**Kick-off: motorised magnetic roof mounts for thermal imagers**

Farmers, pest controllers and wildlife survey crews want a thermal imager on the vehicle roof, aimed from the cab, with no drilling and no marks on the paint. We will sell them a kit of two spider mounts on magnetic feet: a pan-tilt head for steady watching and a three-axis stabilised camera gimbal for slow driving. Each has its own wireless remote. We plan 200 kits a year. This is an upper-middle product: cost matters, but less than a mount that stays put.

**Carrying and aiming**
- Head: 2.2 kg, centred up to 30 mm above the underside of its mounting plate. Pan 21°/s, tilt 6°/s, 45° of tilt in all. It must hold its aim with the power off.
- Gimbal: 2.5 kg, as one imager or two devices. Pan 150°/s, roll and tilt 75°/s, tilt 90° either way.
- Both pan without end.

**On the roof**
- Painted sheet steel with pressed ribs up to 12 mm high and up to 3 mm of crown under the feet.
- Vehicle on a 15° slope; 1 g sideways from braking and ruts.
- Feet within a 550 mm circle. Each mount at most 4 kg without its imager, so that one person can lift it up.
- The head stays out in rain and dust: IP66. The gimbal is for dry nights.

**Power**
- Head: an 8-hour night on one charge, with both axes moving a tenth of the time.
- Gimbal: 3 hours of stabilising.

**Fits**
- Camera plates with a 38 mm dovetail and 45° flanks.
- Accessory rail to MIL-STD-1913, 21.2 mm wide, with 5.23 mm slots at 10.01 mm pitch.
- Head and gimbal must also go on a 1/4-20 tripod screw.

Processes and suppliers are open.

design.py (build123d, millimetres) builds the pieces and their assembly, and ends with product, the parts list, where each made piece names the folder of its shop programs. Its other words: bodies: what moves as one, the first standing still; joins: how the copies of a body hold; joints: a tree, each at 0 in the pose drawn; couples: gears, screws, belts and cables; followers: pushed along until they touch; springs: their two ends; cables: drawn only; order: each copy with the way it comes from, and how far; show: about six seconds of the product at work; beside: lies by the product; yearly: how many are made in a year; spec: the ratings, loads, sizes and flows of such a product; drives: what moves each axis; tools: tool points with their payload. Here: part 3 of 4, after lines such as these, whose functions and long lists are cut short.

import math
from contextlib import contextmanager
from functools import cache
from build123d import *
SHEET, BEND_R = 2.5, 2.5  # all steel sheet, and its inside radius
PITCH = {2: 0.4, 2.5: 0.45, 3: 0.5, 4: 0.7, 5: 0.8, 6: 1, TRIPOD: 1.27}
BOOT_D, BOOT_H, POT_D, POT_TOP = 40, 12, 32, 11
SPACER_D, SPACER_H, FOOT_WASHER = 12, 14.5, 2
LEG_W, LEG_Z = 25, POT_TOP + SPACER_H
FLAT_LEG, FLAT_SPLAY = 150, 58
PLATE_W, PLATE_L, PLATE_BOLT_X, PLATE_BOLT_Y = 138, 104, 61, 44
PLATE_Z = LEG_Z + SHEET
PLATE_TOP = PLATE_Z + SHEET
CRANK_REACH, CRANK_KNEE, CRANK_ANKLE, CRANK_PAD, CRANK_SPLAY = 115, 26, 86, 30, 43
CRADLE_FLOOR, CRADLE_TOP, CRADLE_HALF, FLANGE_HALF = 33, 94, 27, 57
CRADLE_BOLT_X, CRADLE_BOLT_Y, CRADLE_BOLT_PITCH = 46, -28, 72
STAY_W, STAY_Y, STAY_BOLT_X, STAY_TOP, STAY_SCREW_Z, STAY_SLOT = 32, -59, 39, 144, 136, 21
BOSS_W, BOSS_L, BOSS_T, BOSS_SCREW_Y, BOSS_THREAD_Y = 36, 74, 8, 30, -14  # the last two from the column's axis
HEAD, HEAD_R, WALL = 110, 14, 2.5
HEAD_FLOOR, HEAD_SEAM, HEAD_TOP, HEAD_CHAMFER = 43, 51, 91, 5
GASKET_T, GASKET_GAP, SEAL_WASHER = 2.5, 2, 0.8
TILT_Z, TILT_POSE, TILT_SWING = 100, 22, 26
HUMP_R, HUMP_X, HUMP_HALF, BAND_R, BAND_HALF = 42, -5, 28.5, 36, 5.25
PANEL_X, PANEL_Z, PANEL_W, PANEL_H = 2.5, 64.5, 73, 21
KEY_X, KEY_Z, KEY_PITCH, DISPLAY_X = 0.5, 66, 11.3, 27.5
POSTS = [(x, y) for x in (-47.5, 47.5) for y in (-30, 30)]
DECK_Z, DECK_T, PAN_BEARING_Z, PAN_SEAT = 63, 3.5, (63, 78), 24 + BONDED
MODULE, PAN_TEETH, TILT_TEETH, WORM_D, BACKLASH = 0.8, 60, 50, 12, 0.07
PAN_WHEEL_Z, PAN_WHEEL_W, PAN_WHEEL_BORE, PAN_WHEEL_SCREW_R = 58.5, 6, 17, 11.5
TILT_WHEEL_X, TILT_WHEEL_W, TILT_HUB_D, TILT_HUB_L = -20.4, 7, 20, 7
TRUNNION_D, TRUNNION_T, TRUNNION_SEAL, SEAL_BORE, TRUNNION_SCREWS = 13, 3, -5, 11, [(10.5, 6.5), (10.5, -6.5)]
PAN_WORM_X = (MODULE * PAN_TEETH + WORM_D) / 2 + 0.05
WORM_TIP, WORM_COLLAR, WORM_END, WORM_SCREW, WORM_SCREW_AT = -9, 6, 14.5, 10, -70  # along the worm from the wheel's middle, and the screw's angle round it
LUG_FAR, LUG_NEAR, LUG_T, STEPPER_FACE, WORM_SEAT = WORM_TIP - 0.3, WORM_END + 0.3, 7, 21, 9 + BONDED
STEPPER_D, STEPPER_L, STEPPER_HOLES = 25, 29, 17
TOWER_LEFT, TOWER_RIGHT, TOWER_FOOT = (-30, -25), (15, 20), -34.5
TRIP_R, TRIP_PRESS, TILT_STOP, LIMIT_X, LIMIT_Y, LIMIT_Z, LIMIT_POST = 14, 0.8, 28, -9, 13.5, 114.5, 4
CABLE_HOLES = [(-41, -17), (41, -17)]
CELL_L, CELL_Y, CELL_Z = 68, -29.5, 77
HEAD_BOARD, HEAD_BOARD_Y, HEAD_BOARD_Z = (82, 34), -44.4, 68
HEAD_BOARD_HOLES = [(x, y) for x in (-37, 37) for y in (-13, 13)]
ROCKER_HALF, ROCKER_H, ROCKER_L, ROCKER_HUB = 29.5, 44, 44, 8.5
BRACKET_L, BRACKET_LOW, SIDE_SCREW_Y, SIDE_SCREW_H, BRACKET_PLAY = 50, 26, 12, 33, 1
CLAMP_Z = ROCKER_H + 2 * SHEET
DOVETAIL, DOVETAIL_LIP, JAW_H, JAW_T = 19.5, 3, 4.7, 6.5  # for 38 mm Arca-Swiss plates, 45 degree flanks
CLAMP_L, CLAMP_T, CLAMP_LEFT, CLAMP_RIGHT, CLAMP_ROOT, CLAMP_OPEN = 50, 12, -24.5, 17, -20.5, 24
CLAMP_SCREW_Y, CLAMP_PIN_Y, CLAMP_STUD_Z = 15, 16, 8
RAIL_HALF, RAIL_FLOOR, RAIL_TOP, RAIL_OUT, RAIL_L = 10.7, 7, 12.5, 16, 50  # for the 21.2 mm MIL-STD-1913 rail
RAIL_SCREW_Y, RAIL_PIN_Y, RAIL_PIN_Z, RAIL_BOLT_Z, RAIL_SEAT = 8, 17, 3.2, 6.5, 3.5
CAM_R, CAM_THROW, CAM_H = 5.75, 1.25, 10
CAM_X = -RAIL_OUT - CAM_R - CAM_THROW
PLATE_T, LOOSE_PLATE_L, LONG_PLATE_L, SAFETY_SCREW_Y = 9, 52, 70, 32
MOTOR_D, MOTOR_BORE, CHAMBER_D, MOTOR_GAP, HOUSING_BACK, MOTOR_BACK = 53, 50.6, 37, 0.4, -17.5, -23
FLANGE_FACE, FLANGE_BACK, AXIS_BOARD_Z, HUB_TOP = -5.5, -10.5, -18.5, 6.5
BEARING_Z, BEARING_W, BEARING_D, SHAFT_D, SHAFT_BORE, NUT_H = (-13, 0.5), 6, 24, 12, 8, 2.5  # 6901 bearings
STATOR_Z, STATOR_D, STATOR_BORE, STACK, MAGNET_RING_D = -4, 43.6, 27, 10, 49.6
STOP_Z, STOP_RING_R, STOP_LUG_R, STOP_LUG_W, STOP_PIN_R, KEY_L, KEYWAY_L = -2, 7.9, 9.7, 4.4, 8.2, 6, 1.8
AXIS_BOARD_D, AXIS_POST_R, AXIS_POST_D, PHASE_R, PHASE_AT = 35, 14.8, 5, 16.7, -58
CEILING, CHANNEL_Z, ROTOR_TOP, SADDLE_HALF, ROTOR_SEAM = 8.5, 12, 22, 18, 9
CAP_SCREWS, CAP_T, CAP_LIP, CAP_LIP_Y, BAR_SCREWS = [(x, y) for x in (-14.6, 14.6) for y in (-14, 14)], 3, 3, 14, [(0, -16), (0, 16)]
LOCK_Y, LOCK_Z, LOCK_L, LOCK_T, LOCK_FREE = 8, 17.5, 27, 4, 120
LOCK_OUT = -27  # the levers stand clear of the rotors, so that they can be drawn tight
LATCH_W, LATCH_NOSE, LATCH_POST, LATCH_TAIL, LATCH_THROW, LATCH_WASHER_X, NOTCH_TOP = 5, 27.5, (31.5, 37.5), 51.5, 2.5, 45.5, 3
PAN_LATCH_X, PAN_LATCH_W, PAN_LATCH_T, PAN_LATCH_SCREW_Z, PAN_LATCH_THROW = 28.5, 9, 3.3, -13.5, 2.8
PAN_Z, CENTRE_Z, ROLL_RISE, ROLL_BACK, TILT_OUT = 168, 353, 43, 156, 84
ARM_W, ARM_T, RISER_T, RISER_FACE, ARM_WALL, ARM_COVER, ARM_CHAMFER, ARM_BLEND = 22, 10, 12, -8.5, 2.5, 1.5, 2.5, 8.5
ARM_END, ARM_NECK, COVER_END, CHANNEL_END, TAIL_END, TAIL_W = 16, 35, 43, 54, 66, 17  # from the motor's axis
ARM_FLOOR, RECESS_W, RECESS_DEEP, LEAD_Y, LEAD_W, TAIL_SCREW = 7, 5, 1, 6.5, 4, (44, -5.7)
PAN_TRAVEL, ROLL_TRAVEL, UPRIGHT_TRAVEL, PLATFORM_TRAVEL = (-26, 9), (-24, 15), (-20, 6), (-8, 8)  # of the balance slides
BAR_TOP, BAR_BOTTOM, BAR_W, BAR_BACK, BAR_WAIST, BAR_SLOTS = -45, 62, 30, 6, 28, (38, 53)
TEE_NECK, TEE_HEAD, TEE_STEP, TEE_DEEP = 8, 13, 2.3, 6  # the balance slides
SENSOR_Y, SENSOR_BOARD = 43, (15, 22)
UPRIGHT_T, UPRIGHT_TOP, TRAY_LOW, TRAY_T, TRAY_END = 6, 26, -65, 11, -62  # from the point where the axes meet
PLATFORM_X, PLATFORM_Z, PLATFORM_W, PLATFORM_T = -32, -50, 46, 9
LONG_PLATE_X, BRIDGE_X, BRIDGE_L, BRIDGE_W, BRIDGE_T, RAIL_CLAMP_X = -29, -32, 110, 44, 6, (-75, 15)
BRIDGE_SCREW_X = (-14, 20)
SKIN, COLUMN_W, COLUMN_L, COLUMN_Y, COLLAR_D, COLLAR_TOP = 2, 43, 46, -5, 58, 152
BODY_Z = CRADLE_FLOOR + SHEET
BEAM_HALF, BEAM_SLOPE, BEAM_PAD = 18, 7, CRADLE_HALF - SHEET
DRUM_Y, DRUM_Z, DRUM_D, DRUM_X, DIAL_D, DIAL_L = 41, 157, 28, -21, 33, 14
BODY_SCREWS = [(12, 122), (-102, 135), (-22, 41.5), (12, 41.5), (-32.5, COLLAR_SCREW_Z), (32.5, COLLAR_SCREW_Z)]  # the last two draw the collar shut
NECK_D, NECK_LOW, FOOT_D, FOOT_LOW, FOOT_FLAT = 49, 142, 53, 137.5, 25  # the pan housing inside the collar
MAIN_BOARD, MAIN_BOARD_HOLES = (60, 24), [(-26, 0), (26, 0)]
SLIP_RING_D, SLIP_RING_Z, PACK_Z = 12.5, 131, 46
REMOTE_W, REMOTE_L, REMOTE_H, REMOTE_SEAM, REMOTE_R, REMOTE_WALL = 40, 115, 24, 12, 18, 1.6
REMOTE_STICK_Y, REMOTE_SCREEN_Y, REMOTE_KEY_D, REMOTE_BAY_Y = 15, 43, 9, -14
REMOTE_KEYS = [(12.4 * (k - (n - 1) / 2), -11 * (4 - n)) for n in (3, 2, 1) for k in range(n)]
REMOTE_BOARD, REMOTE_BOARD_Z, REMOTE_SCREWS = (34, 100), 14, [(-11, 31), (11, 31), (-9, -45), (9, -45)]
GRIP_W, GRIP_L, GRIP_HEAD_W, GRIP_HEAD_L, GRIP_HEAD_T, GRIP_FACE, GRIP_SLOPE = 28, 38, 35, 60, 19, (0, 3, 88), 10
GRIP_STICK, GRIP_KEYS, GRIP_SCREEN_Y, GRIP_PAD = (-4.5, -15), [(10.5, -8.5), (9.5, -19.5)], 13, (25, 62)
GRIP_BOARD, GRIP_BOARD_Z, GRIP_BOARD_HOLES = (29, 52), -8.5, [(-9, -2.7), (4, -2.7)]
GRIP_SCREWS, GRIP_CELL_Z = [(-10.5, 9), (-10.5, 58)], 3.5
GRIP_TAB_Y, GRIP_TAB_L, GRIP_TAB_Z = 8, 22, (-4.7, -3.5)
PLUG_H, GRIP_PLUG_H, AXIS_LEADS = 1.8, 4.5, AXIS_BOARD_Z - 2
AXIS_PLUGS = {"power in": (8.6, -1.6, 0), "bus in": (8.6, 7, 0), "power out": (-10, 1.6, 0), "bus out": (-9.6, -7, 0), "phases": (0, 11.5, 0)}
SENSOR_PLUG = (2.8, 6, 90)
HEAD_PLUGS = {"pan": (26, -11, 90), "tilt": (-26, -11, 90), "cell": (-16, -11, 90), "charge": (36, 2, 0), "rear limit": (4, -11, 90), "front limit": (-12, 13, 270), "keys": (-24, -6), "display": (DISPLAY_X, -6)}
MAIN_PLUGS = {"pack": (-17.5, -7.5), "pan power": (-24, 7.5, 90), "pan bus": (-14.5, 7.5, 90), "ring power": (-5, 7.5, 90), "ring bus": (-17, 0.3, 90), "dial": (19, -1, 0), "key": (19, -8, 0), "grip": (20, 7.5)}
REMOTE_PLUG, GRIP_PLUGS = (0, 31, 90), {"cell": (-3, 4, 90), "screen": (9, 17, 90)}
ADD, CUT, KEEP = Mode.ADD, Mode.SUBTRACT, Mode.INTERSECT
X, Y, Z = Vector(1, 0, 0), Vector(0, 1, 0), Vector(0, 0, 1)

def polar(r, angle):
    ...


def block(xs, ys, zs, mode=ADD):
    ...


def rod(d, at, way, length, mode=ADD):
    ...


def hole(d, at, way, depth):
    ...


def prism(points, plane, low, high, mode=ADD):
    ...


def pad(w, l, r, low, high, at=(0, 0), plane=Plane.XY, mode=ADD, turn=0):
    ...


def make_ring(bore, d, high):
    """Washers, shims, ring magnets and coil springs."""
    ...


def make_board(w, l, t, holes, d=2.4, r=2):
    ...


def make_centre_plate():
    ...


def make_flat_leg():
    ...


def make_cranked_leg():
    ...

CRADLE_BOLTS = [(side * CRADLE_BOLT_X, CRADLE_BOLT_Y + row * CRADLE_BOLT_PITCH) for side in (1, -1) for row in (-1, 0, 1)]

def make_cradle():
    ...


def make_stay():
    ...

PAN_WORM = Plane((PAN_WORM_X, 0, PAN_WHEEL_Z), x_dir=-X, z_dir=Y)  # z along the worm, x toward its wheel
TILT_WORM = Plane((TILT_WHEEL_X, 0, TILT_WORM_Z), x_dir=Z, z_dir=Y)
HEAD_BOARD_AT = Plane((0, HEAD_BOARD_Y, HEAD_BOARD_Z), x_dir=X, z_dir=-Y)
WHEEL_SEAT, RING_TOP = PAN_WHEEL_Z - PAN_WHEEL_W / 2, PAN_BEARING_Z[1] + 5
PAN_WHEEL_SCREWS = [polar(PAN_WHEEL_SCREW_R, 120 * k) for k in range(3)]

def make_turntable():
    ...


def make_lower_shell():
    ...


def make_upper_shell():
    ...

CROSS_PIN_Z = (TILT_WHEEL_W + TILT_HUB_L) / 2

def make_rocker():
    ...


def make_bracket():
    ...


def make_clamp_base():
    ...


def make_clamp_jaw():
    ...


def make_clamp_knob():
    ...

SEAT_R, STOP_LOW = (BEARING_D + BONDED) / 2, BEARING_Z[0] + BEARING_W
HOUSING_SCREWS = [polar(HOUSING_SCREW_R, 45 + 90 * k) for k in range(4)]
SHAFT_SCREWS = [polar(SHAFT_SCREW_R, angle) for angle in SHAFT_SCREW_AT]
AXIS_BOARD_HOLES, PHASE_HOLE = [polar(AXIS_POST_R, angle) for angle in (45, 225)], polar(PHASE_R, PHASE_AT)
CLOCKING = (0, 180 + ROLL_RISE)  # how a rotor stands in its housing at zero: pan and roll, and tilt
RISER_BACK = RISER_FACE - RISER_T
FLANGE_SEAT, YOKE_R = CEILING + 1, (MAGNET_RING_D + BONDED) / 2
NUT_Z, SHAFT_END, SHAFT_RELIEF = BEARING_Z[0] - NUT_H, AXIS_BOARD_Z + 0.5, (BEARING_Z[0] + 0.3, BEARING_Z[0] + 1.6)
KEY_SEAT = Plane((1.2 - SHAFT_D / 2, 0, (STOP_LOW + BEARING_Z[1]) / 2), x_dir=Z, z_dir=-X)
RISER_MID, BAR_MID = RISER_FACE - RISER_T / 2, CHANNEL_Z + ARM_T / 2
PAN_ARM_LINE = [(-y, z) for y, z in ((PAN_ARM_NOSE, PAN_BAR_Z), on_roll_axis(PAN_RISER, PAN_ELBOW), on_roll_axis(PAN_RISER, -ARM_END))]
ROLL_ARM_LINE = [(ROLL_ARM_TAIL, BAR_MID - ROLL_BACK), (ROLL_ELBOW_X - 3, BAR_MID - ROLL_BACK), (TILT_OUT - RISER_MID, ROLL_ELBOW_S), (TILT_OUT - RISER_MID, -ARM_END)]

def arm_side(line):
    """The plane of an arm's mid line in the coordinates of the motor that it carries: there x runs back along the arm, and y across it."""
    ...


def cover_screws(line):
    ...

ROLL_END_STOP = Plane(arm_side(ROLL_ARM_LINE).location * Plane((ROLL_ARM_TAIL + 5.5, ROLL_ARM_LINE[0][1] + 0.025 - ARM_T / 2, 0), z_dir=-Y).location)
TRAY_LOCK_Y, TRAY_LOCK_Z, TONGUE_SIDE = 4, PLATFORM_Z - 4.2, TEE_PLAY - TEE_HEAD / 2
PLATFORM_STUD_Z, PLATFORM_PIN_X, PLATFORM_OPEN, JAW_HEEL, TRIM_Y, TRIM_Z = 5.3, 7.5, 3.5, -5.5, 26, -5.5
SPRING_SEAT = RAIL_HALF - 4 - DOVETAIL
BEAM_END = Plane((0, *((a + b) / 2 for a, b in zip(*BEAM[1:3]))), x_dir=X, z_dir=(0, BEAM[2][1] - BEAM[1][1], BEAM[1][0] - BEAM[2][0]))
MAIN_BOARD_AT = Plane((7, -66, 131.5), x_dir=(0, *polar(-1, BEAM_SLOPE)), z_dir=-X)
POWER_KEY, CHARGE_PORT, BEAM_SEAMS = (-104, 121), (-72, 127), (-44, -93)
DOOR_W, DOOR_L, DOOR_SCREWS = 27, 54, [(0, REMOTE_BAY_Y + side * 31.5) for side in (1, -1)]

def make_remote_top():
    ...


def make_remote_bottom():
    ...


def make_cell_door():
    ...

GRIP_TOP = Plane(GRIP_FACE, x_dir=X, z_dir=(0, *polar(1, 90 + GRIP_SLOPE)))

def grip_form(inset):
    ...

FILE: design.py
@cache
def grip_shell():
    with BuildPart() as shell:
        add(grip_form(0) - grip_form(SKIN))
        add((grip_form(0) - grip_form(0.4)) & Solid.make_box(2 * GRIP_W, GRIP_L, GRIP_PAD[1] - GRIP_PAD[0], Plane((-GRIP_W, 0, GRIP_PAD[0]))), mode=CUT)  # the fingers' pad
        side = Plane(GRIP_TOP.from_local_coords((-GRIP_HEAD_W / 2, 6, -8)), x_dir=GRIP_TOP.y_dir, z_dir=-X)
        for w, l, high in ((17, 5.5, 0.4), (13, 3, 1.1)):
            pad(w, l, l / 2 - 0.1, -1, high, plane=side)
        with BuildPart(mode=Mode.PRIVATE) as ribs:
            for y, z in GRIP_SCREWS:
                rod(7, (-20, y, z), X, 40)
            for z in (20, 50):
                block((-20, 20), (-8, 20), (z, z + 2))
            block((-20, 20), (-4, 12), (1, GRIP_CELL_Z))
            block((-20, 20), (8, 12), (GRIP_CELL_Z + CELL_L, GRIP_CELL_Z + CELL_L + 2))
            for side in (1, -1):  # ledges under the board
                pad(6, 8, 0.5, GRIP_BOARD_Z - 2.5, GRIP_BOARD_Z, (side * 15.5, 17), GRIP_TOP)
        add(ribs.part & grip_form(SKIN / 2))
        hole(18.5, (0, 4, GRIP_CELL_Z), Z, CELL_L + 0.2)
        pad(GRIP_HEAD_W - 2, GRIP_TAB_L + 0.6, 0.5, GRIP_TAB_Z[0] - 0.3, GRIP_TAB_Z[1] + 0.15, (0, GRIP_TAB_Y), GRIP_TOP, CUT)  # grooves for the face's tabs
        pad(12.6, 6.6, 2.5, GRIP_HEAD_L / 2 - 6, GRIP_HEAD_L, (0, GRIP_BOARD_Z - 1.6), Plane(GRIP_FACE, x_dir=-X, z_dir=GRIP_TOP.y_dir), CUT)  # USB-C plug
    return shell.part


@cache
def make_left_grip_shell():
    with BuildPart() as shell:
        add(grip_shell())
        split(bisect_by=Plane.YZ, keep=Keep.BOTTOM)
        for y, z in GRIP_SCREWS:
            rod(4.2, (0, y, z), X, 1.2)
            hole(1.7, (1.2, y, z), -X, 9)
    return shell.part


@cache
def make_right_grip_shell():
    with BuildPart() as shell:
        add(grip_shell())
        split(bisect_by=Plane.YZ, keep=Keep.TOP)
        for y, z in GRIP_SCREWS:
            hole(4.6, (0, y, z), X, 1.4)
            hole(2.5, (0, y, z), X, 4)
            hole(4.7, (3.5, y, z), X, 20)
    return shell.part


@cache
def make_grip_face():
    with BuildPart() as face:
        pad(GRIP_HEAD_W, GRIP_HEAD_L, 9, -SKIN, 0)
        fillet(face.edges().group_by(Axis.Z)[-1], 1.5)
        for inset, mode in ((SKIN + 0.2, ADD), (SKIN + 1.2, CUT)):  # lip
            pad(GRIP_HEAD_W - 2 * inset, GRIP_HEAD_L - 2 * inset, 9 - inset, -SKIN - 1.5, -SKIN, mode=mode)
        for side in (1, -1):  # tabs that the two shells close over
            wall = GRIP_HEAD_W / 2 - SKIN - 0.2
            section = [(wall - 1, -SKIN), (wall, -SKIN), (wall, GRIP_TAB_Z[1]), (wall + 1, GRIP_TAB_Z[1]), (wall + 1, GRIP_TAB_Z[0]), (wall - 1, GRIP_TAB_Z[0])]
            prism([(side * x, z) for x, z in section], Plane.XZ, -GRIP_TAB_Y - GRIP_TAB_L / 2, GRIP_TAB_L / 2 - GRIP_TAB_Y)
        for (x, y), d in ((GRIP_STICK, 17), *((key, 8.1) for key in GRIP_KEYS)):
            hole(d, (x, y, 0), -Z, SKIN + 2)
            hole(d + 1.8, (x, y, 0), -Z, 0.3)
        pad(26.2, 26.2, 2.1, -0.8, 0, (0, GRIP_SCREEN_Y), mode=CUT)
        pad(23.4, 23.4, 1, -SKIN, 0, (0, GRIP_SCREEN_Y), mode=CUT)
        for x, y in GRIP_BOARD_HOLES:
            rod(4.6, (x, y, -1), -Z, -GRIP_BOARD_Z - 2.2)
            hole(1.7, (x, y, GRIP_BOARD_Z + 1.2), Z, 6)
    return face.part


@cache
def make_head_board():
    return make_board(*HEAD_BOARD, 1.6, tuple(HEAD_BOARD_HOLES))


@cache
def make_main_board():
    return make_board(*MAIN_BOARD, 1.6, tuple(MAIN_BOARD_HOLES))


@cache
def make_sensor_board():
    return make_board(*SENSOR_BOARD, 0.8, ())


@cache
def make_remote_board():
    return make_board(*REMOTE_BOARD, 1.2, tuple(REMOTE_SCREWS), r=10)


@cache
def make_grip_board():
    return make_board(*GRIP_BOARD, 1.2, tuple(GRIP_BOARD_HOLES), r=6)


@cache
def make_clamp_spring():
    return make_ring(4, 5, CLAMP_OPEN - CLAMP_RIGHT + 6)


@cache
def make_jaw_spring():
    return make_ring(2.8, 3.5, RAIL_HALF - 4)


# ======================================================================== Where each copy sits, in the order of assembly
HEAD_AT = Location((-310, 413, 0), (0, 0, 4))
GIMBAL_AT = Location((0, 0, 0), (0, 0, 32))
# Machine screws without a lock nut go in with medium threadlocker, which is not listed among the joins
PLACES, BODIES, JOINS, JOINTS, SPRINGS, FOLLOWERS, STEPS = {}, {"frame": []}, [], [], [], [], [[]]


def point(at, *xyz):
    return [round(v, 4) for v in (at * Pos(*xyz)).position]


def heading(at, way):
    return [round(v, 6) for v in (at * Pos(way)).position - at.position]


def facing(at, origin, way, across=None):
    """A place at origin whose z points along way."""
    return at * Plane(origin, x_dir=across, z_dir=way).location


def copy(piece, body, at):
    PLACES.setdefault(piece, []).append(at)
    BODIES.setdefault(body, []).append(f"{piece}-{len(PLACES[piece])}")
    return BODIES[body][-1]


def step(names, at, way, travel, /, **more):
    """way is the side that it comes from, in at's coordinates, or a list of moves from its place outward."""
    if not STEPS[-1]:
        STEPS[-1].append({"put": names})
    else:
        STEPS[-1].append({"put": names, **({"path": [heading(at, move) for move in way]} if isinstance(way, list) else {"from": heading(at, way), "travel": travel}), **more})


def fit(piece, body, at, /, way=Z, travel=60, joined=None, **more):
    name = copy(piece, body, at)
    step([name], at, way, travel, **more)
    if joined:
        JOINS.append([name, *joined])
    return name


def fit_unit(parts, way=Z, travel=60):
    names = [copy(*part) for part in parts]
    step(names, parts[0][2], way, travel)
    return names


@contextmanager
def group(name, at, way, travel=80, /, **more):
    STEPS.append([])
    yield
    steps = STEPS.pop()
    STEPS[-1].append({"group": name, "steps": steps})
    step(["@" + name], at, way, travel, **more)


def joint(name, kind, on, moves, at, way=Z, **more):
    JOINTS.append({"name": name, "type": kind, "on": on, "moves": moves, "at": point(at, 0, 0, 0), "axis": heading(at, way), **more})


def bearing(size, inner_body, outer_body, at, way, seat):
    """The outer ring is bonded against a shoulder; the shaft's nut or screw clamps the inner one."""
    outer, _ = fit_unit([(f"Bearing {size} outer", outer_body, at), (f"Bearing {size} inner", inner_body, at)], way)
    JOINS.append([outer, seat, "glue"])


def foot(at):
    fit("Foot washer", "frame", at * Pos(0, 0, PLATE_Z))
    fit("Foot screw", "frame", at * Pos(0, 0, PLATE_Z + FOOT_WASHER))
    fit("Foot spacer", "frame", at * Pos(0, 0, POT_TOP), -Z)
    fit_unit([("Pot magnet", "frame", at), ("Magnet boot", "frame", at)], -Z)


def sprung(spring, body, jaw_body, at, length):
    name = fit(spring, body, at)
    SPRINGS.append({"copy": name, "from": [body, point(at, 0, 0, 0)], "to": [jaw_body, point(at, 0, 0, length)]})


def rail_clamp(name, body, at):
    """A quick-release clamp for the imager's rail: an over-centre cam draws the sprung jaw shut."""
    cam, lever_body, jaw_body = at * Pos(CAM_X, 0, RAIL_BOLT_Z), name + " lever", name + " jaw"
    with group(name, at, Z, 30):
        clamp = fit("Rail clamp", body, at)
        for side in (1, -1):
            fit("Jaw pin", body, facing(at, (1, side * RAIL_PIN_Y, RAIL_PIN_Z), -X), joined=(clamp, "press"))
            sprung("Jaw spring", body, jaw_body, facing(at, (-4, side * RAIL_PIN_Y, RAIL_PIN_Z), -X), RAIL_HALF - 4)
        jaw = fit("Rail jaw", jaw_body, at, -X)
        fit("Draw bolt", body, facing(cam, (0, 0, 0), X, Y), -Z)
        lever = fit("Cam lever", lever_body, cam, Y)
        fit("Cam pin", lever_body, cam * Pos(0, 0, -CAM_H / 2), joined=(lever, "press"))
        fit("Lock nut M4", body, facing(at, (RAIL_OUT, 0, RAIL_BOLT_Z), X, Y))
    for side in (1, -1):
        fit("Button screw M4x8", body, at * Pos(0, side * RAIL_SCREW_Y, RAIL_SEAT))
    joint(lever_body, "hinge", body, lever_body, cam, range=[0, 196], holds_by=[lever, jaw])
    joint(jaw_body, "slide", body, jaw_body, at * Pos(-RAIL_HALF, RAIL_PIN_Y, RAIL_PIN_Z), -X, range=[-0.05, 2.55])
    FOLLOWERS.append({"joint": jaw_body, "between": [jaw, lever], "toward": 1})


def worm_drive(name, at, turn):
    """A geared stepper whose long shaft carries the worm between two ball bearings; the motor's pilot backs the near one, and leaves no end play."""
    worm, case = at * Rot(0, 0, turn), facing(HEAD_AT, (HEAD_AT.inverse() * at).position + Y * STEPPER_FACE, -Y, X)
    flat = worm * Rot(0, 0, WORM_SCREW_AT)
    bearing(684, name.lower() + " worm", "head", at * Pos(0, 0, WORM_TIP - 4), Z, "Chassis-1")
    step([copy("Worm", name.lower() + " worm", worm)], at, [-X * 2.3, Y * 40] if name == "Pan" else [-Y * 60], 0)
    bearing(684, name.lower() + " worm", "head", at * Pos(0, 0, WORM_END), Z, "Chassis-1")
    fit_unit([(name + " stepper", "head", case), (name + " stepper shaft", name.lower() + " worm", flat * Pos(0, 0, STEPPER_FACE) * Rot(180, 0, 0))], -Z)
    for side in (1, -1):
        fit("Cap screw M2.5x8", "head", case * Pos(0, side * STEPPER_HOLES / 2, 4), [Z * 8.3, Y * side * 4, Z * 4, Y * side * 50])
    fit("Set screw M3x4", name.lower() + " worm", facing(flat, (5.5, 0, WORM_SCREW), X), travel=30)
    joint(name.lower() + " worm", "hinge", "head", name.lower() + " worm", at)


# ---- The pan-tilt head on its flat legs
A = HEAD_AT
ROCKER = A * Pos(0, 0, TILT_Z) * Rot(TILT_POSE, 0, 0)
SHAFT, CLAMP = facing(ROCKER, (0, 0, 0), X, -Z), ROCKER * Pos(0, 0, CLAMP_Z)
CHEEKS = [facing(ROCKER, (HUMP_X + side * (ROCKER_HALF + SHEET), 0, 0), side * X, Z) for side in (-1, 1)]
fit("Centre plate", "frame", A * Pos(0, 0, PLATE_Z))
for side in (1, -1):
    for row in (-1, 0, 1):
        hip = A * Pos(side * PLATE_BOLT_X, row * PLATE_BOLT_Y, 0) * Rot(0, 0, 90 - side * (90 - row * FLAT_SPLAY))
        fit("Flat leg", "frame", hip * Pos(0, 0, LEG_Z), -Z)
        fit("Short leg bolt", "frame", facing(hip, (0, 0, LEG_Z), -Z))  # points up, to clear the roof's ribs
        fit("Black washer M8", "frame", hip * Pos(0, 0, PLATE_TOP))
        fit("Thin lock nut M8", "frame", hip * Pos(0, 0, PLATE_TOP + 1.6))
        foot(hip * Pos(FLAT_LEG, 0, 0))

with group("pan-tilt head", A, Z):
    fit("Chassis", "head", A)
    bearing(6802, "frame", "head", A * Pos(0, 0, PAN_BEARING_Z[0]), -Z, "Chassis-1")
    fit("Bearing spacer", "frame", A)
    bearing(6802, "frame", "head", A * Pos(0, 0, PAN_BEARING_Z[1]), Z, "Chassis-1")
    for x, way in ((TOWER_LEFT[1], X), (TOWER_RIGHT[0], -X)):
        fit("Tilt bush 12", "head", facing(A, (x, 0, TILT_Z), way, Z), [Z * 7, X * 60], joined=("Chassis-1", "glue"))
    worm_drive("Pan", A * PAN_WORM.location, 0)
    worm_drive("Tilt", A * TILT_WORM.location, -TILT_POSE * TILT_TEETH)
    fit("Head cell", "head", facing(A, (-CELL_L / 2, CELL_Y, CELL_Z), X, Z), X, joined=("Chassis-1", "snap"))
    fit("Head board", "head", A * HEAD_BOARD_AT.location)
    for x, y in HEAD_BOARD_HOLES:
        fit("Tapping screw 2.2x6.5", "head", A * HEAD_BOARD_AT.location * Pos(x, y, 1.6))
    with group("head floor", A, -Z, 45, lead=math.pi * PAN_TEETH * WORM_D, at=point(A, 0, 0, PAN_WHEEL_Z)):
        fit("Turntable", "frame", A)
        with group("lower shell with seal", A, Z):
            fit("Lower shell", "head", A)
            fit("Lip seal", "head", A * Pos(0, 0, HEAD_FLOOR + 2), joined=("Lower shell-1", "press"))
        fit("Pan wheel", "frame", A * Pos(0, 0, PAN_WHEEL_Z))
        for x, y in PAN_WHEEL_SCREWS:
            fit("Countersunk screw M3x12", "frame", A * Pos(x, y, WHEEL_SEAT + PAN_WHEEL_W))
    fit("Shaft washer", "frame", A * Pos(0, 0, RING_TOP))
    fit("Button screw M6x10", "frame", A * Pos(0, 0, RING_TOP + 1.6))
    with group("tilt wheel", A, Z):
        fit("Tilt wheel", "rocker", SHAFT * Pos(0, 0, TILT_WHEEL_X))
        fit("Trip pin", "rocker", SHAFT * Pos(-TRIP_R, 0, TOWER_LEFT[0]), joined=("Tilt wheel-1", "press"))
    fit("Tilt shaft", "rocker", SHAFT, travel=80)
    pin = fit("Spring pin", "rocker", facing(SHAFT, (0, TILT_HUB_D / 2, TILT_WHEEL_X + CROSS_PIN_Z), Y, X), travel=30, joined=("Tilt wheel-1", "press"))
    JOINS.append([pin, "Tilt shaft-1", "press"])
    for side in (1, -1):
        switch = facing(A, (LIMIT_X - 5.8 * (side < 0), side * LIMIT_Y, LIMIT_Z), -side * X, Z)
        trip = ("rear", "front")[side < 0] + " limit"
        _, plunger = fit_unit([("Limit switch", "head", switch), ("Limit plunger", trip, switch)], X)
        joint(trip, "slide", "head", trip, switch * Pos(-1.9, -3, 2.9), Y, range=[0, 1.8])
        FOLLOWERS.append({"joint": trip, "between": [plunger, "Trip pin-1"], "toward": -1})
        for z in (-3.25, 3.25):
            fit("Nut M2", "head", facing(A, (LIMIT_X - 5.8, side * LIMIT_Y, LIMIT_Z + z), -X, Y * side), X, 20)
            fit("Washer M2", "head", seat := facing(A, (LIMIT_X + LIMIT_POST, side * LIMIT_Y, LIMIT_Z + z), X), travel=15)
            fit("Cap screw M2x12", "head", seat * Pos(0, 0, 0.3), travel=15)
    fit("Shell gasket", "head", A * Pos(0, 0, HEAD_SEAM + (GASKET_GAP - GASKET_T) / 2), travel=90)
    with group("head cover", A, Z, 100):  # its three leads are plugged in on the board's front while it is held 35 above its seat
        fit("Upper shell", "head", A)
        fit("Front keypad", "head", facing(A, (PANEL_X, 0.6 - HEAD / 2, PANEL_Z), -Y, X), joined=("Upper shell-1", "glue"))
        fit("Head display", "head", facing(A, (DISPLAY_X, 1 - HEAD / 2, KEY_Z), -Y, X), joined=("Upper shell-1", "glue"))
        fit("USB socket", "head", facing(A, (4, HEAD / 2, 78), Y, X), joined=("Upper shell-1", "glue"))
    for x, y in POSTS:
        fit("Sealing washer", "head", seat := facing(A, (x, y, DECK_Z - 4), -Z))
        fit("Tapping screw 2.9x16", "head", seat * Pos(0, 0, SEAL_WASHER))
    for side, cheek in zip((-1, 1), CHEEKS):
        with group(("left", "right")[side > 0] + " trunnion", cheek, Z, 30):
            fit("Trunnion", "rocker", cheek)
            fit("O-ring 11", "rocker", cheek * Pos(0, 0, TRUNNION_SEAL), -Z, 10)
        fit("Countersunk screw M5x20", "rocker", cheek * Pos(0, 0, TRUNNION_T))
    with group("rocker and clamp", ROCKER, Z):
        fit("Clamp base", "rocker", CLAMP)
        fit("Clamp stud", "rocker", facing(CLAMP, (CLAMP_RIGHT + 22.5, 0, CLAMP_STUD_Z), X), joined=("Clamp base-1", "glue"))
        for side in (1, -1):
            fit("Clamp pin", "rocker", facing(CLAMP, (CLAMP_RIGHT - 11, side * CLAMP_PIN_Y, CLAMP_STUD_Z), X), joined=("Clamp base-1", "press"))
            sprung("Clamp spring", "rocker", "clamp jaw", facing(CLAMP, (CLAMP_RIGHT - 6, side * CLAMP_PIN_Y, CLAMP_STUD_Z), X), CLAMP_OPEN - CLAMP_RIGHT + 6)
        fit("Clamp jaw", "clamp jaw", CLAMP * Pos(CLAMP_OPEN, 0, 0), X)
        fit("Clamp knob", "clamp knob", KNOB := facing(CLAMP, (CLAMP_OPEN + JAW_T, 0, CLAMP_STUD_Z), X))
        fit("Bracket", "rocker", ROCKER, -Z)
        fit("Rocker", "rocker", ROCKER, -Z)
        for side in (1, -1):
            fit("Countersunk screw M4x20", "rocker", CLAMP * Pos(0, side * CLAMP_SCREW_Y, CLAMP_T - 2.5))
            fit("Lock nut M4", "rocker", facing(ROCKER, (0, side * CLAMP_SCREW_Y, ROCKER_H), -Z, Y))
            for y in (-SIDE_SCREW_Y, SIDE_SCREW_Y):
                seat = facing(ROCKER, (HUMP_X + side * (ROCKER_HALF + SHEET), y, SIDE_SCREW_H), side * X, Z)
                fit("Bracket shim", "rocker", seat, -X, 20)  # picked to fill the gap that bending and coating leave
                fit("Washer M3", "rocker", seat * Pos(0, 0, BRACKET_PLAY + SHEET))
                fit("Cap screw M3x6", "rocker", seat * Pos(0, 0, BRACKET_PLAY + SHEET + 0.5))
    for cheek in CHEEKS:
        for x, y in TRUNNION_SCREWS:
            fit("Countersunk screw M3x6", "rocker", cheek * Pos(x, y, TRUNNION_T))
    fit("Bubble level", "head", A * Pos(31, 4, HEAD_TOP), X, joined=("Upper shell-1", "glue"))
fit("Tripod screw", "frame", facing(A, (0, 0, PLATE_Z), -Z))
joint("head pan", "hinge", "frame", "head", A * Pos(0, 0, DECK_Z))
joint("head tilt", "hinge", "head", "rocker", ROCKER, X, range=[-TILT_SWING - TILT_POSE, TILT_SWING - TILT_POSE])
# The jaw grips a plate after 5.5 of its 7. The knob can also be screwed right off; its range begins at the open jaw
joint("clamp knob", "screw", "rocker", "clamp knob", KNOB, pitch=PITCH[5], range=[(CLAMP_RIGHT - CLAMP_OPEN) / PITCH[5] * 360, 0])
joint("clamp jaw", "slide", "rocker", "clamp jaw", KNOB * Pos(0, 0, -JAW_T / 2), range=[CLAMP_RIGHT - CLAMP_OPEN, 0])
FOLLOWERS.append({"joint": "clamp jaw", "between": ["Clamp jaw-1", "Clamp knob-1"], "toward": 1})


# ---- The gimbal in its cradle
def motor(name, fixed, moving, at, clocking=0):
    """A direct-drive joint, built and run on the bench; four screws from behind hold it in its housing."""
    rotor_at = at * Rot(0, 0, clocking)
    with group(name + " drive", at, Z, 40):
        hub = fit("Motor hub", fixed, at)
        if name != "pan":
            fit("Stop pin", fixed, facing(rotor_at, (STOP_PIN_R, 0, STOP_Z), X), travel=30, joined=(hub, "press"))
        bearing(6901, moving, fixed, at * Pos(0, 0, BEARING_Z[0]), -Z, hub)
        fit("Stator", fixed, at * Pos(0, 0, STATOR_Z), joined=(hub, "glue"))
        fit("Lead bush", fixed, at * Pos(*PHASE_HOLE, FLANGE_FACE), -Z, joined=(hub, "press"))
        with group(name + " rotor", at, Z, 40):
            rotor = fit("Rotor", moving, rotor_at)
            fit("Motor shaft", moving, rotor_at, -Z)
            for x, y in SHAFT_SCREWS:
                fit("Countersunk screw M2.5x5", moving, rotor_at * Pos(x, y, CHANNEL_Z))
            bearing(6901, moving, fixed, at * Pos(0, 0, BEARING_Z[1]), -Z, hub)
            fit("Parallel key", moving, rotor_at * KEY_SEAT.location, [Z * 3, -X * 30])
            fit("Stop ring", moving, rotor_at * Pos(0, 0, STOP_LOW + 0.01), -Z)
            fit("Magnet ring", moving, rotor_at * Pos(0, 0, STATOR_Z - 0.5), -Z, joined=(rotor, "glue"))
        fit("Shaft nut", moving, rotor_at * Pos(0, 0, NUT_Z), -Z)
        fit("Encoder magnet", moving, rotor_at * Pos(0, 0, SHAFT_END), -Z, joined=("Motor shaft-" + rotor[-1], "glue"))
        fit("Rotor bush", moving, rotor_at * Pos(0, 0, FLANGE_SEAT), joined=(rotor, "press"))  # slit, so that it goes round the harness after the plugs are through
    screw, back = ("Countersunk screw M3x25", FOOT_LOW - PAN_Z) if name == "pan" else ("Countersunk screw M3x12", HOUSING_BACK)
    for x, y in HOUSING_SCREWS:
        fit(screw, fixed, facing(at, (x, y, back), -Z))
    fit("Axis board", fixed, facing(at, (0, 0, AXIS_BOARD_Z), -Z, X))


def arm_motor(name, fixed, moving, at, clocking):
    """The motor at an arm's end, with the latch that holds it for balancing and for the road."""
    motor(name, fixed, moving, at, clocking)
    washer = fit("Wave washer M3", fixed, at * Pos(LATCH_WASHER_X, 0, RISER_BACK + 2), -Z)
    latch = fit("Arm latch", name + " latch", at, [X * 1.3, -Z * 40])
    fit("Motor cap", fixed, at, -Z)
    for x, y in AXIS_BOARD_HOLES:
        fit("Cap screw M2x10", fixed, facing(at, (x, y, MOTOR_BACK + 2), -Z))
    fit("Countersunk screw M2x6", fixed, facing(at, (*TAIL_SCREW, MOTOR_BACK), -Z))
    joint(name + " latch", "slide", fixed, name + " latch", at * Pos(LATCH_POST[1], 0, RISER_BACK + 1), -X, range=[0, LATCH_THROW], holds_by=[washer, latch])


def balance(piece, on, at, length, out, travel, along=X, raised=0, free=LOCK_FREE):
    """A slide and its lock, drawn tight. A set screw, driven through the lever by its socket, bears in a recess of the sliding piece;
    a nut jams the lever on it at any angle, so that wear is taken up. out is how far the lever stands from that piece."""
    name, nut = piece.lower() + " lock", 2.2 if piece == "Platform" else 8
    turned_at = at * Rot(0, 0, raised)
    fit("Thin nut M4" if piece == "Platform" else "Long nut M4", name, turned_at * Pos(0, 0, out - nut), X, 30)
    stud = copy(f"Lock stud {length}", name, turned_at * Pos(0, 0, length - RECESS_DEEP))
    step([stud], at, Z, 60)
    fit("Lock lever", name, turned_at * Pos(0, 0, out))
    joint(name, "screw", on, name, at, pitch=PITCH[4], range=[0, free])
    joint(piece.lower() + " balance", "slide", on, piece.lower(), at, along, range=list(travel), after={name: free}, holds_by=[stud, piece + "-1"])


def slide_in(name, rotor, line, at, rotor_at, travel, raised=0):
    body = name.lower()
    with group(body + " with cover", rotor_at, Z):
        fit(name, body, at * arm_side(line).location.inverse())
        fit(name + " cover", body, at * Pos(0, 0, -ARM_W / 2), -Z)
        for x, y in cover_screws(line):
            fit("Countersunk screw M2x6", body, facing(at, (x, y, -ARM_W / 2), -Z))
    fit("Slide cap", rotor, rotor_at * Pos(0, 0, ROTOR_TOP))
    for x, y in CAP_SCREWS:
        fit("Countersunk screw M2.5x8", rotor, rotor_at * Pos(x, y, ROTOR_TOP + CAP_T))
    balance(name, rotor, facing(rotor_at, (-ARM_W / 2, LOCK_Y, LOCK_Z), -X, -Y), 20, -LOCK_OUT - ARM_W / 2, travel, raised=raised)


B = GIMBAL_AT
CENTRE, PAN = B * Pos(0, 0, CENTRE_Z), B * Pos(0, 0, PAN_Z)
PAN_ARM, ROLL_ARM = facing(CENTRE, (0, 0, 0), -X, -Y), CENTRE * Rot(ROLL_RISE, 0, 0)
ROLL, TILT = (at * arm_side(line).location.inverse() for at, line in ((PAN_ARM, PAN_ARM_LINE), (ROLL_ARM, ROLL_ARM_LINE)))
TILT_ROTOR, PLATFORM = facing(CENTRE, (TILT_OUT, 0, 0), -X, Y), CENTRE * Pos(PLATFORM_X, 0, PLATFORM_Z)
BRIDGE = CENTRE * Pos(BRIDGE_X, 0, PLATFORM_Z + PLATFORM_T + PLATE_T)
ENCODER = facing(B, (DRUM_X + SKIN, DRUM_Y, DRUM_Z), -X, Z)
fit("Cradle", "frame", B)
fit("Tripod boss", "frame", B * Pos(0, COLUMN_Y, CRADLE_FLOOR), -Z)
for side in (1, -1):
    fit("Button screw M6x10", "frame", B * Pos(0, COLUMN_Y + side * BOSS_SCREW_Y, CRADLE_FLOOR + SHEET))
for x, y in CRADLE_BOLTS:
    hip = B * Pos(x, y, 0) * Rot(0, 0, 90 - math.copysign(90 - (y - CRADLE_BOLT_Y) / CRADLE_BOLT_PITCH * CRANK_SPLAY, x))
    fit("Cranked leg", "frame", hip, -Z, 20)
    fit("Washer M8", "frame", hip * Pos(0, 0, CRADLE_TOP))
    fit("Leg bolt", "frame", hip * Pos(0, 0, CRADLE_TOP + 1.6))
    fit("Lock nut M8", "frame", facing(hip, (0, 0, CRADLE_TOP - 2 * SHEET), -Z))
    foot(hip * Pos(CRANK_REACH, 0, 0))
with group("gimbal body", B, Z):
    fit("Right body shell", "frame", B)
    fit("USB socket", "frame", facing(B, (BEAM_HALF, *CHARGE_PORT), X, Y), joined=("Right body shell-1", "glue"))
    fit("Main board", "frame", B * MAIN_BOARD_AT.location)
    for x, y in MAIN_BOARD_HOLES:
        fit("Tapping screw 2.2x6.5", "frame", B * MAIN_BOARD_AT.location * Pos(x, y, 1.6))
    with group("pan motor", B, -X):
        fit("Pan housing", "frame", PAN)
        motor("pan", "frame", "pan rotor", PAN)
        for x, y in AXIS_BOARD_HOLES:
            fit("Cap screw M2x5", "frame", facing(PAN, (x, y, AXIS_BOARD_Z - 1), -Z))
        fit("Coupling sleeve", "pan rotor", PAN * Pos(0, 0, SHAFT_END), -Z, joined=("Motor shaft-1", "press"))
        fit_unit([("Slip ring body", "frame", B * Pos(0, 0, SLIP_RING_Z)), ("Slip ring rotor", "pan rotor", B * Pos(0, 0, SLIP_RING_Z + 5.1))], -Z)
    JOINS.append(["Slip ring rotor-1", "Coupling sleeve-1", "press"])
    fit("Battery pack", "frame", B * Pos(0, COLUMN_Y, PACK_Z), -X)
    fit("Tripod nut", "frame", B * Pos(0, COLUMN_Y, BODY_Z + 3), -X)
    fit("Grip contacts", "frame", B * BEAM_END.location * Pos(0, -5, -6), -X, joined=("Right body shell-1", "glue"))
    with group("left half", B, -X):
        fit("Left body shell", "frame", B)
        fit_unit([("Encoder body", "frame", ENCODER), ("Encoder shaft", "dial", ENCODER)], -Z)
        fit("Encoder nut", "frame", ENCODER * Pos(0, 0, SKIN))
        fit("Power key", "frame", facing(B, (-BEAM_HALF, *POWER_KEY), -X), joined=("Left body shell-1", "glue"))
    for y, z in BODY_SCREWS:
        fit("Tapping screw 2.9x13", "frame", facing(B, (4.5, y, z), X))
    fit("Pan latch", "pan latch", PAN, X)
    fit("Wave washer M4", "frame", facing(PAN, (PAN_LATCH_X + PAN_LATCH_T, 0, PAN_LATCH_SCREW_Z), X))
    fit("Shoulder screw", "frame", facing(PAN, (PAN_LATCH_X, 0, PAN_LATCH_SCREW_Z), X))
    fit("Insert M5", "frame", facing(B, (-BEAM_PAD, STAY_Y, STAY_SCREW_Z), -X), joined=("Left body shell-1", "press"))
    fit("Dial", "dial", ENCODER * Pos(0, 0, SKIN + 0.5))
    fit("Set screw M3x8", "dial", facing(ENCODER, (9.5, 0, SKIN + 8), X))
fit("Tripod screw", "frame", facing(B, (0, COLUMN_Y, CRADLE_FLOOR), -Z))
fit("Stay", "frame", STAY := B * Pos(0, STAY_Y, 0) * Rot(0, 0, 180))
fit("Stay bolt", "frame", STAY * Pos(STAY_BOLT_X, 0, CRADLE_TOP + SHEET))
fit("Lock nut M6", "frame", facing(STAY, (STAY_BOLT_X, 0, CRADLE_TOP - SHEET), -Z))
fit("Stay screw", "frame", facing(STAY, (BEAM_PAD + SHEET, 0, STAY_SCREW_Z), X))
slide_in("Pan arm", "pan rotor", PAN_ARM_LINE, PAN_ARM, PAN, PAN_TRAVEL, 25)  # this lever has 70 degrees to go before it meets the housing; those of the roll and tilt arms turn all round
arm_motor("roll", "pan arm", "roll rotor", ROLL, CLOCKING[0])
slide_in("Roll arm", "roll rotor", ROLL_ARM_LINE, ROLL_ARM, ROLL, ROLL_TRAVEL)
fit("Cap screw M2x5", "roll arm", TILT * ROLL_END_STOP.location, travel=20)  # keeps the arm in when its stud is out
arm_motor("tilt", "roll arm", "tilt rotor", TILT, CLOCKING[1])
with group("tilt slide", TILT_ROTOR, Z):
    fit("Tilt slide", "tilt rotor", TILT_ROTOR)
    fit("Sensor board", "tilt rotor", facing(TILT_ROTOR, (0, SENSOR_Y, CHANNEL_Z + 1.8), -Z, X), joined=("Tilt slide-1", "glue"))
    fit("Bumper", "tilt rotor", facing(TILT_ROTOR, (0, BAR_TOP, CHANNEL_Z), -Y), joined=("Tilt slide-1", "glue"))
    fit("Sensor cover", "tilt rotor", TILT_ROTOR * Pos(0, SENSOR_Y, BAR_BACK), -Z, joined=("Tilt slide-1", "glue"))
for x, y in BAR_SCREWS:
    fit("Countersunk screw M3x8", "tilt rotor", TILT_ROTOR * Pos(x, y, ROTOR_TOP - TEE_DEEP - 0.3))
fit("Tilt arm", "tilt arm", CENTRE, [-Z * 89, -X * 60])
balance("Tilt arm", "tilt rotor", facing(TILT_ROTOR, (TONGUE_SIDE, LOCK_Y, LOCK_Z), -X, -Y), 25, TONGUE_SIDE - LOCK_OUT, UPRIGHT_TRAVEL)
fit("Platform", "platform", PLATFORM, Y)
balance("Platform", "tilt arm", facing(CENTRE, (PLATFORM_X + TONGUE_SIDE, TRAY_LOCK_Y, TRAY_LOCK_Z), -X, -Y), 30, PLATFORM_X + TONGUE_SIDE - TRAY_END + 2.7, PLATFORM_TRAVEL, -X, free=50)  # it tightens downward, where it is free, and opens toward the bridge
fit("Trim knob", "platform", facing(PLATFORM, (-PLATFORM_W / 2, TRIM_Y, TRIM_Z), -X))
fit("Platform stud", "platform", facing(PLATFORM, (0, -DOVETAIL - 15, PLATFORM_STUD_Z), -Y), joined=("Platform-1", "glue"))
for side in (1, -1):
    fit("Jaw pin", "platform", facing(PLATFORM, (side * PLATFORM_PIN_X, 11.1 - DOVETAIL, PLATFORM_STUD_Z), -Y), joined=("Platform-1", "press"))
    sprung("Jaw spring", "platform", "platform jaw", facing(PLATFORM, (side * PLATFORM_PIN_X, SPRING_SEAT, PLATFORM_STUD_Z), -Y), RAIL_HALF - 4)
with group("bridge with clamps", B, [-Y * 4, Z * 60]):
    fit("Long plate", "bridge", LONG_PLATE := CENTRE * Pos(LONG_PLATE_X, 0, PLATFORM_Z + PLATFORM_T) * Rot(0, 0, 90))
    for side in (1, -1):
        fit("Cap screw M2.5x6", "bridge", facing(LONG_PLATE, (0, side * SAFETY_SCREW_Y, 0), -Z))
    fit("Bridge", "bridge", BRIDGE)
    for x in BRIDGE_SCREW_X:
        fit("Countersunk screw M4x12", "bridge", BRIDGE * Pos(x, 0, BRIDGE_T))
    for name, x in zip(("left clamp", "right clamp"), RAIL_CLAMP_X):
        rail_clamp(name, "bridge", BRIDGE * Pos(x - BRIDGE_X, 0, BRIDGE_T))
fit("Platform jaw", "platform jaw", PLATFORM, -Y)
fit("Platform knob", "platform knob", KNOB := facing(PLATFORM, (0, -DOVETAIL - JAW_T, PLATFORM_STUD_Z), -Y))
PLATE_PLAY = SAFETY_SCREW_Y - 2.25 - PLATFORM_W / 2
joint("platform knob", "screw", "platform", "platform knob", KNOB, pitch=PITCH[5], range=[0, PLATFORM_OPEN / PITCH[5] * 360])  # it can also be screwed right off
joint("platform jaw", "slide", "platform", "platform jaw", KNOB * Pos(0, 0, -JAW_T / 2), range=[0, PLATFORM_OPEN])
FOLLOWERS.append({"joint": "platform jaw", "between": ["Platform jaw-1", "Platform knob-1"], "toward": 1})
joint("plate balance", "slide", "platform", "bridge", LONG_PLATE, -Y, range=[PLATFORM_X - LONG_PLATE_X + side * PLATE_PLAY for side in (-1, 1)], after={"platform knob": 90}, holds_by=["Platform jaw-1", "Long plate-1"])
joint("pan latch", "slide", "frame", "pan latch", PAN * Pos(PAN_LATCH_X, 0, PAN_LATCH_SCREW_Z), range=[0, PAN_LATCH_THROW], holds_by=["Wave washer M4-1", "Pan latch-1"])
# The controller keeps roll and tilt to these ranges; their stop pins are met at 156 degrees.
joint("gimbal pan", "hinge", "frame", "pan rotor", PAN)
joint("gimbal roll", "hinge", "pan arm", "roll rotor", ROLL, range=[-150, 150])
joint("gimbal tilt", "hinge", "roll arm", "tilt rotor", TILT_ROTOR, range=[-115, 115])
joint("dial", "hinge", "frame", "dial", ENCODER)

# ---- What lies beside them
REMOTE, GRIP = A * Pos(-46, -165, 0), B * Pos(-55, -206, 0) * Rot(0, 0, -15)
LOOSE = A * Pos(38, -161, 0) * Pos(0.5 - DOVETAIL, 0, 0) * Rot(0, -math.degrees(math.atan(2 / (DOVETAIL - 2.4))), 0) * Pos(DOVETAIL - 0.5, 0, 0)
with group("spare clamp on its plate", LOOSE, Z):
    fit("Adapter plate", "frame", LOOSE)
    for side in (1, -1):
        fit("Cap screw M2x5", "frame", facing(LOOSE, (0, side * CLAMP_SCREW_Y, 0), -Z))
    rail_clamp("spare clamp", "frame", LOOSE * Pos(-2, -2, PLATE_T))
with group("remote", REMOTE, Z):
    fit("Remote bottom", "frame", REMOTE)
    with group("remote board", REMOTE, Z):
        fit("Remote board", "frame", DECK := REMOTE * Pos(0, 0, REMOTE_BOARD_Z))
        fit("Cell holder", "frame", DECK * Pos(0, REMOTE_BAY_Y, 0), -Z, joined=("Remote board-1", "solder"))
        fit("Remote joystick", "frame", DECK * Pos(0, REMOTE_STICK_Y, 1.2), joined=("Remote board-1", "solder"))
        for x, y in REMOTE_KEYS:
            fit("Remote key", "frame", DECK * Pos(x, y, 1.2), joined=("Remote board-1", "solder"))
    fit("Remote top", "frame", REMOTE)
    fit("Remote screen", "frame", REMOTE * Pos(0, REMOTE_SCREEN_Y, REMOTE_H - 0.8), joined=("Remote top-1", "glue"))
    for x, y in REMOTE_SCREWS:
        fit("Tapping screw 2.2x9.5", "frame", facing(REMOTE, (x, y, REMOTE_BOARD_Z - 3.5), -Z))
    for side in (1, -1):
        fit("AAA cell", "frame", facing(DECK, (side * 5.8, REMOTE_BAY_Y - side * 22.15, -6.65), side * Y, Z), -X)
    fit("Cell door", "frame", REMOTE, -Z)
    for x, y in DOOR_SCREWS:
        fit("Tapping screw 2.2x6.5", "frame", facing(REMOTE, (x, y, 2.1), -Z))
with group("grip", GRIP, Z):
    FACE = GRIP * GRIP_TOP.location
    fit("Left grip shell", "frame", GRIP)
    fit("Grip cell", "frame", GRIP * Pos(0, 4, GRIP_CELL_Z), X)
    with group("grip face with board", FACE, X):
        fit("Grip board", "frame", DECK := FACE * Pos(0, 0, GRIP_BOARD_Z))
        fit("Grip joystick", "frame", DECK * Pos(*GRIP_STICK, 1.2), joined=("Grip board-1", "solder"))
        for x, y in GRIP_KEYS:
            fit("Grip key", "frame", DECK * Pos(x, y, 1.2), joined=("Grip board-1", "solder"))
        fit("Grip face", "frame", FACE)
        fit("Grip screen", "frame", FACE * Pos(0, GRIP_SCREEN_Y, -0.8), joined=("Grip face-1", "glue"))
        for x, y in GRIP_BOARD_HOLES:
            fit("Tapping screw 2.2x6.5", "frame", facing(DECK, (x, y, 0), -Z))
    fit("Right grip shell", "frame", GRIP, X)
    for y, z in GRIP_SCREWS:
        fit("Tapping screw 2.2x9.5", "frame", facing(GRIP, (3.5, y, z), X))


def cable(d, *stretches):
    """Each stretch is a body, a frame and points in that frame; the cable runs smoothly through them."""
    stops = [(body, Vector(point(at, *p))) for body, at, *points in stretches for p in points]
    legs = [b[1] - a[1] for a, b in zip(stops, stops[1:])]
    ways = [(a / a.length ** 3 + b / b.length ** 3).normalized() for a, b in zip(legs[:1] + legs, legs + legs[-1:])]
    return {"d": d, "finish": "black rubber", "through": [[body, list(p), [round(v, 4) for v in way]] for (body, p), way in zip(stops, ways)]}


def twin(d, apart, body, at, *points):
    """Two leads side by side."""
    return [cable(d, (body, at * Pos(apart * side / 2), *points)) for side in (1, -1)]


def under_deck(name, y):
    """Down through the chassis, y off the middle of its hole, to a socket on the back of the head's board."""
    x = HEAD_PLUGS[name][0]
    side, (hole_x, hole_y) = math.copysign(1, x), CABLE_HOLES[x > 0]
    return (hole_x + side * y, hole_y + y / 2, 70), (hole_x + side * y, hole_y + y / 2, 62), (hole_x - side * 4, -27, 56 + y), (x, -37, 57), (x, HEAD_BOARD_Y + PLUG_H, 57)


def axis_socket(name, out=3.2):
    """In a motor's coordinates, out from the mouth of a socket on its board."""
    x, y, _ = AXIS_PLUGS[name]
    return x + out, -y, AXIS_LEADS


def through_arm(body, at, line, fixed):
    """From the rotor's hollow shaft, with a slack loop for the slide, along the arm's channel and the groove in its back to the next axis board."""
    ahead = [Vector(p) for p in [(7, line[0][1]), *line[1:]]]
    points = [(1.5, line[0][1] - 3, -1), *((x, line[0][1], z) for x, z in ((8, -5), (18, -6.5), (30, -3), (40, 0)))]
    for a, b, c in zip(ahead, ahead[1:], ahead[2:]):
        points += [tuple(b + way.normalized() * far) for way, far in ((a - b, 14), (a - b, 5), (c - b, 5), (c - b, 14))]
    groove = [(x, LEAD_Y, RISER_MID - 2.5) for x in (CHANNEL_END - 2, 45, 35, 26)]
    return (body, at, *points[:-1]), (body, fixed, (CHANNEL_END + 5, 3.5, RISER_MID - 1.5), *groove, (19.5, LEAD_Y - 0.6, AXIS_LEADS + 1.3), (15.5, 4, AXIS_LEADS - 0.1), axis_socket("power in"))


def up_shaft(fixed, body, at, socket):
    y = axis_socket(socket)[1]
    return (fixed, at, axis_socket(socket), (-3, y / 2, AXIS_LEADS + 0.2), (-0.5, y / 8, AXIS_BOARD_Z + 1), (0, 0, -10)), (body, at, (0, 0, 8))


def phase_lead(body, at, k):
    """One of three, from the stator through the hub's bush and the board's notch."""
    x, y, _ = Vector(PHASE_HOLE) + Vector(polar(0.85 * k, PHASE_AT + 90))
    return cable(0.8, (body, at, (x, y, -5.3), (x, y, -11), (x, y, -16), (x - 0.2, y + 0.3, AXIS_BOARD_Z - 0.8), *(Vector(axis_socket("phases", out)) + Y * 1.2 * k for out in (6, 3.2))))


def flat_tail(name):
    """Up the cover's front wall and down again into its socket: the loop lets the cover be lifted."""
    x, z = HEAD_PLUGS[name][0], HEAD_BOARD_Z + HEAD_PLUGS[name][1]
    wall, board = WALL + 0.5 - HEAD / 2, HEAD_BOARD_Y - 4.2
    return cable(0.3, ("head", A, (x, 1.1 - HEAD / 2, KEY_Z), (x, wall - 0.6, KEY_Z + 0.3), (x, wall, KEY_Z + 2), (x, wall, KEY_Z + 8), (x, wall, 83), (x, (wall + board) / 2, 85), (x, board, 83), (x, board, z + 9), (x, HEAD_BOARD_Y - 2.8, z + 3.3)))


def main_socket(name, high=PLUG_H):
    """The last two points of a cable that comes down on the main board."""
    return [tuple(MAIN_BOARD_AT.from_local_coords((*MAIN_PLUGS[name][:2], 1.6 + high + up))) for up in (3, 0)]


# Head: protected cell 3.7 V -> 3 A fuse -> 5 V step-up converter -> two double H-bridges of 1.2 A, which the power key puts to standby -> steppers, 0.4 A a coil at most, 2.5 W for one at full speed.
#   USB-C 5 V, 2 A -> 1 A charger on the head board -> cell, and by a diode to the 5 V rail. Logic and radio 3.3 V, 30 mA; the limit switches and keys go to its inputs.
# Gimbal: protected pack 14.8 V, 8 A -> 8 A fuse and load switch on the main board, which the power key opens to cut all three drives (7.2 A with all at their peak)
#   -> pan board, and through the slip ring -> roll board -> tilt board. Each pole has three contacts, leads (AWG 28) and ways of 2 A, for the 4.8 A of roll and tilt; two more carry the bus.
#   Each board has a three-phase bridge with a shunt that cuts it at 2.5 A, a magnetic encoder and 3.3 V for its controller. The tilt board feeds the attitude sensor. USB-C 5 V, 2 A -> the pack's charger.
# Remotes: two AAA cells, 3 V, and one protected 18650 cell, 3.7 V, behind a 1 A fuse -> radio module, stick, keys and screen.
CABLES = [
    *twin(1.2, X * 1.3, "head", A, (PAN_WORM_X + 4, 36, 70.7), (36, 31, 74), (40, 18, 77), (41, -4, 78), *under_deck("pan", 1.5)),  # pan stepper, a pair for each coil
    *twin(1.2, Vector(0, 0.9, 0.9), "head", A, (TILT_WHEEL_X - 12.6, 38, 74), (-38, 33, 75), (-40, 18, 77), (-40, -4, 78), *under_deck("tilt", 1.5)),  # tilt stepper
    cable(1.8, ("head", A, (-CELL_L / 2 - 0.1, CELL_Y, CELL_Z), (-38, CELL_Y + 1, CELL_Z + 1), (-39.5, -23, CELL_Z), *under_deck("cell", -1.5))),  # cell and thermistor
    cable(1.6, ("head", A, (4, 44.9, 78), (6, 36, 78), (18, 31, 79), (36, 26, 82), (46, 10, 82), (44, -12, 81), (41, -30, 78), (44, -41, 74), (45, -46, 71), (43, -47.4, 70), (HEAD_PLUGS["charge"][0] + 3.2, HEAD_BOARD_Y - 2.6, HEAD_BOARD_Z + HEAD_PLUGS["charge"][1]))),  # charging socket
    cable(1, ("head", A, (-12, 18.6, LIMIT_Z), (-12, 23, 111), (-9, 26, 100), (2, 26, 86), (18, 25, 82), (31, 14, 81), (39, -6, 80), *under_deck("rear limit", 0))),  # rear limit switch
    cable(1, ("head", A, (-12, -18.6, LIMIT_Z), (-12, -23, 111), (-12, -28, 98), (-12, -36, 88), (-12, -40, 83), (-12, HEAD_BOARD_Y + PLUG_H, 81))),  # front limit switch
    flat_tail("keys"),
    flat_tail("display"),
    cable(2.5, ("frame", B, (0, -15, PACK_Z + 70.1), (0, -17, 123), (-3, -27, 129.5), (-9, -36, 129), (-11.5, -44, 127.5), *main_socket("pack", 10.2))),  # pack
    cable(1.6, ("frame", B, (10, -20, PACK_Z + 70.1), (10, -22, 123), (11, -32, 127), (12, -48, 126), (12, -58, 126.5), (12, -65.9, 127))),  # pack's charger

    cable(2.4, ("frame", B, *main_socket("pan power")[::-1], (-2, -37, 137), (1, -27, 133.5), (5, -17, 134.5), (9, -12, 140), (10.5, -5, 144), (AXIS_PLUGS["power in"][0], 0, PAN_Z + AXIS_LEADS - 0.9))),  # pan board
    cable(2.4, ("frame", B, *main_socket("ring power")[::-1], (-4, -52, 137), (-4, -40, 134), (-4, -28, 129), (-4, -14, 123), (-1, -4, 122), (0, 0, 127), (0, 0, SLIP_RING_Z - 0.1))),  # slip ring
    cable(1, ("frame", B, (DRUM_X + SKIN + 6.1, DRUM_Y, DRUM_Z), (-7, DRUM_Y - 1, DRUM_Z - 3), (-6, 39, 146.5), (-6, 34.5, 141), (-6.5, 26, 135.6), (-8, 13, 129.5), (-8, 0, 127), (-8, -25, 130), (-8, -44, 134), (-7, -62, 131), (-4, -78, 129), *main_socket("dial"))),  # dial
    *twin(0.9, Z, "frame", B, (-BEAM_HALF + 9.1, *POWER_KEY), (-5, -101, 121.3), (-3, -92, 121.5), *main_socket("key")),  # power key
    cable(1, ("frame", B * BEAM_END.location, (0, -5, -9.1), (0, -4, -15)), ("frame", B, (-4, -94, 131), *main_socket("grip", GRIP_PLUG_H))),  # grip contacts
    cable(2, ("pan rotor", PAN, (0, 0, -7.8), (0, 0, 8)), *through_arm("pan arm", PAN_ARM, PAN_ARM_LINE, ROLL)),  # slip ring to roll board
    cable(1.8, *up_shaft("pan arm", "roll rotor", ROLL, "power out"), *through_arm("roll arm", ROLL_ARM, ROLL_ARM_LINE, TILT)),  # roll board to tilt board
    cable(1.2, up_shaft("roll arm", "tilt rotor", TILT, "bus out")[0], ("tilt rotor", TILT_ROTOR, (0, 0, 8), (1, 0.3, 11.8), (4, 2, 13.2), (6.2, 7, 13), (6.2, 26, 12.9), (5.5, 31, 12.3), (4, SENSOR_Y - SENSOR_PLUG[1] - 3.2, 12.2))),  # attitude sensor
    *[phase_lead(body, at, k) for body, at in (("frame", PAN), ("pan arm", ROLL), ("roll arm", TILT)) for k in (-1, 0, 1)],  # motor phases, AWG 28
    cable(0.3, ("frame", REMOTE, (0, REMOTE_SCREEN_Y - 3, REMOTE_H - 2.7), (0, REMOTE_SCREEN_Y - 5, REMOTE_BOARD_Z + 3.5), (0, REMOTE_PLUG[1] + 3.2, REMOTE_BOARD_Z + 2.2))),  # remote's screen
    cable(0.3, ("frame", FACE, (*GRIP_PLUGS["screen"][:2], -2.7), (*GRIP_PLUGS["screen"][:2], GRIP_BOARD_Z + 1.2 + PLUG_H))),  # grip's screen
    cable(1.4, ("frame", GRIP, (0, 4, GRIP_CELL_Z + CELL_L + 0.1)), ("frame", FACE, (*GRIP_PLUGS["cell"][:2], GRIP_BOARD_Z - PLUG_H))),  # grip's cell
]

if __name__ == "__main__":
    assembly = Compound(children=[
        *[at * make_centre_plate() for at in PLACES["Centre plate"]],  # Centre plate
        *[at * make_flat_leg() for at in PLACES["Flat leg"]],  # Flat leg
        *[at * make_rocker() for at in PLACES["Rocker"]],  # Rocker
        *[at * make_bracket() for at in PLACES["Bracket"]],  # Bracket
        *[at * make_cranked_leg() for at in PLACES["Cranked leg"]],  # Cranked leg
        *[at * make_cradle() for at in PLACES["Cradle"]],  # Cradle
        *[at * make_stay() for at in PLACES["Stay"]],  # Stay
        *[at * make_lower_shell() for at in PLACES["Lower shell"]],  # Lower shell
        *[at * make_upper_shell() for at in PLACES["Upper shell"]],  # Upper shell
        *[at * make_remote_top() for at in PLACES["Remote top"]],  # Remote top
        *[at * make_remote_bottom() for at in PLACES["Remote bottom"]],  # Remote bottom
        *[at * make_cell_door() for at in PLACES["Cell door"]],  # Cell door
        *[at * make_turntable() for at in PLACES["Turntable"]],  # Turntable
        *[at * make_clamp_base() for at in PLACES["Clamp base"]],  # Clamp base
        *[at * make_clamp_jaw() for at in PLACES["Clamp jaw"]],  # Clamp jaw
        *[at * make_clamp_knob() for at in PLACES["Clamp knob"]],  # Clamp knob
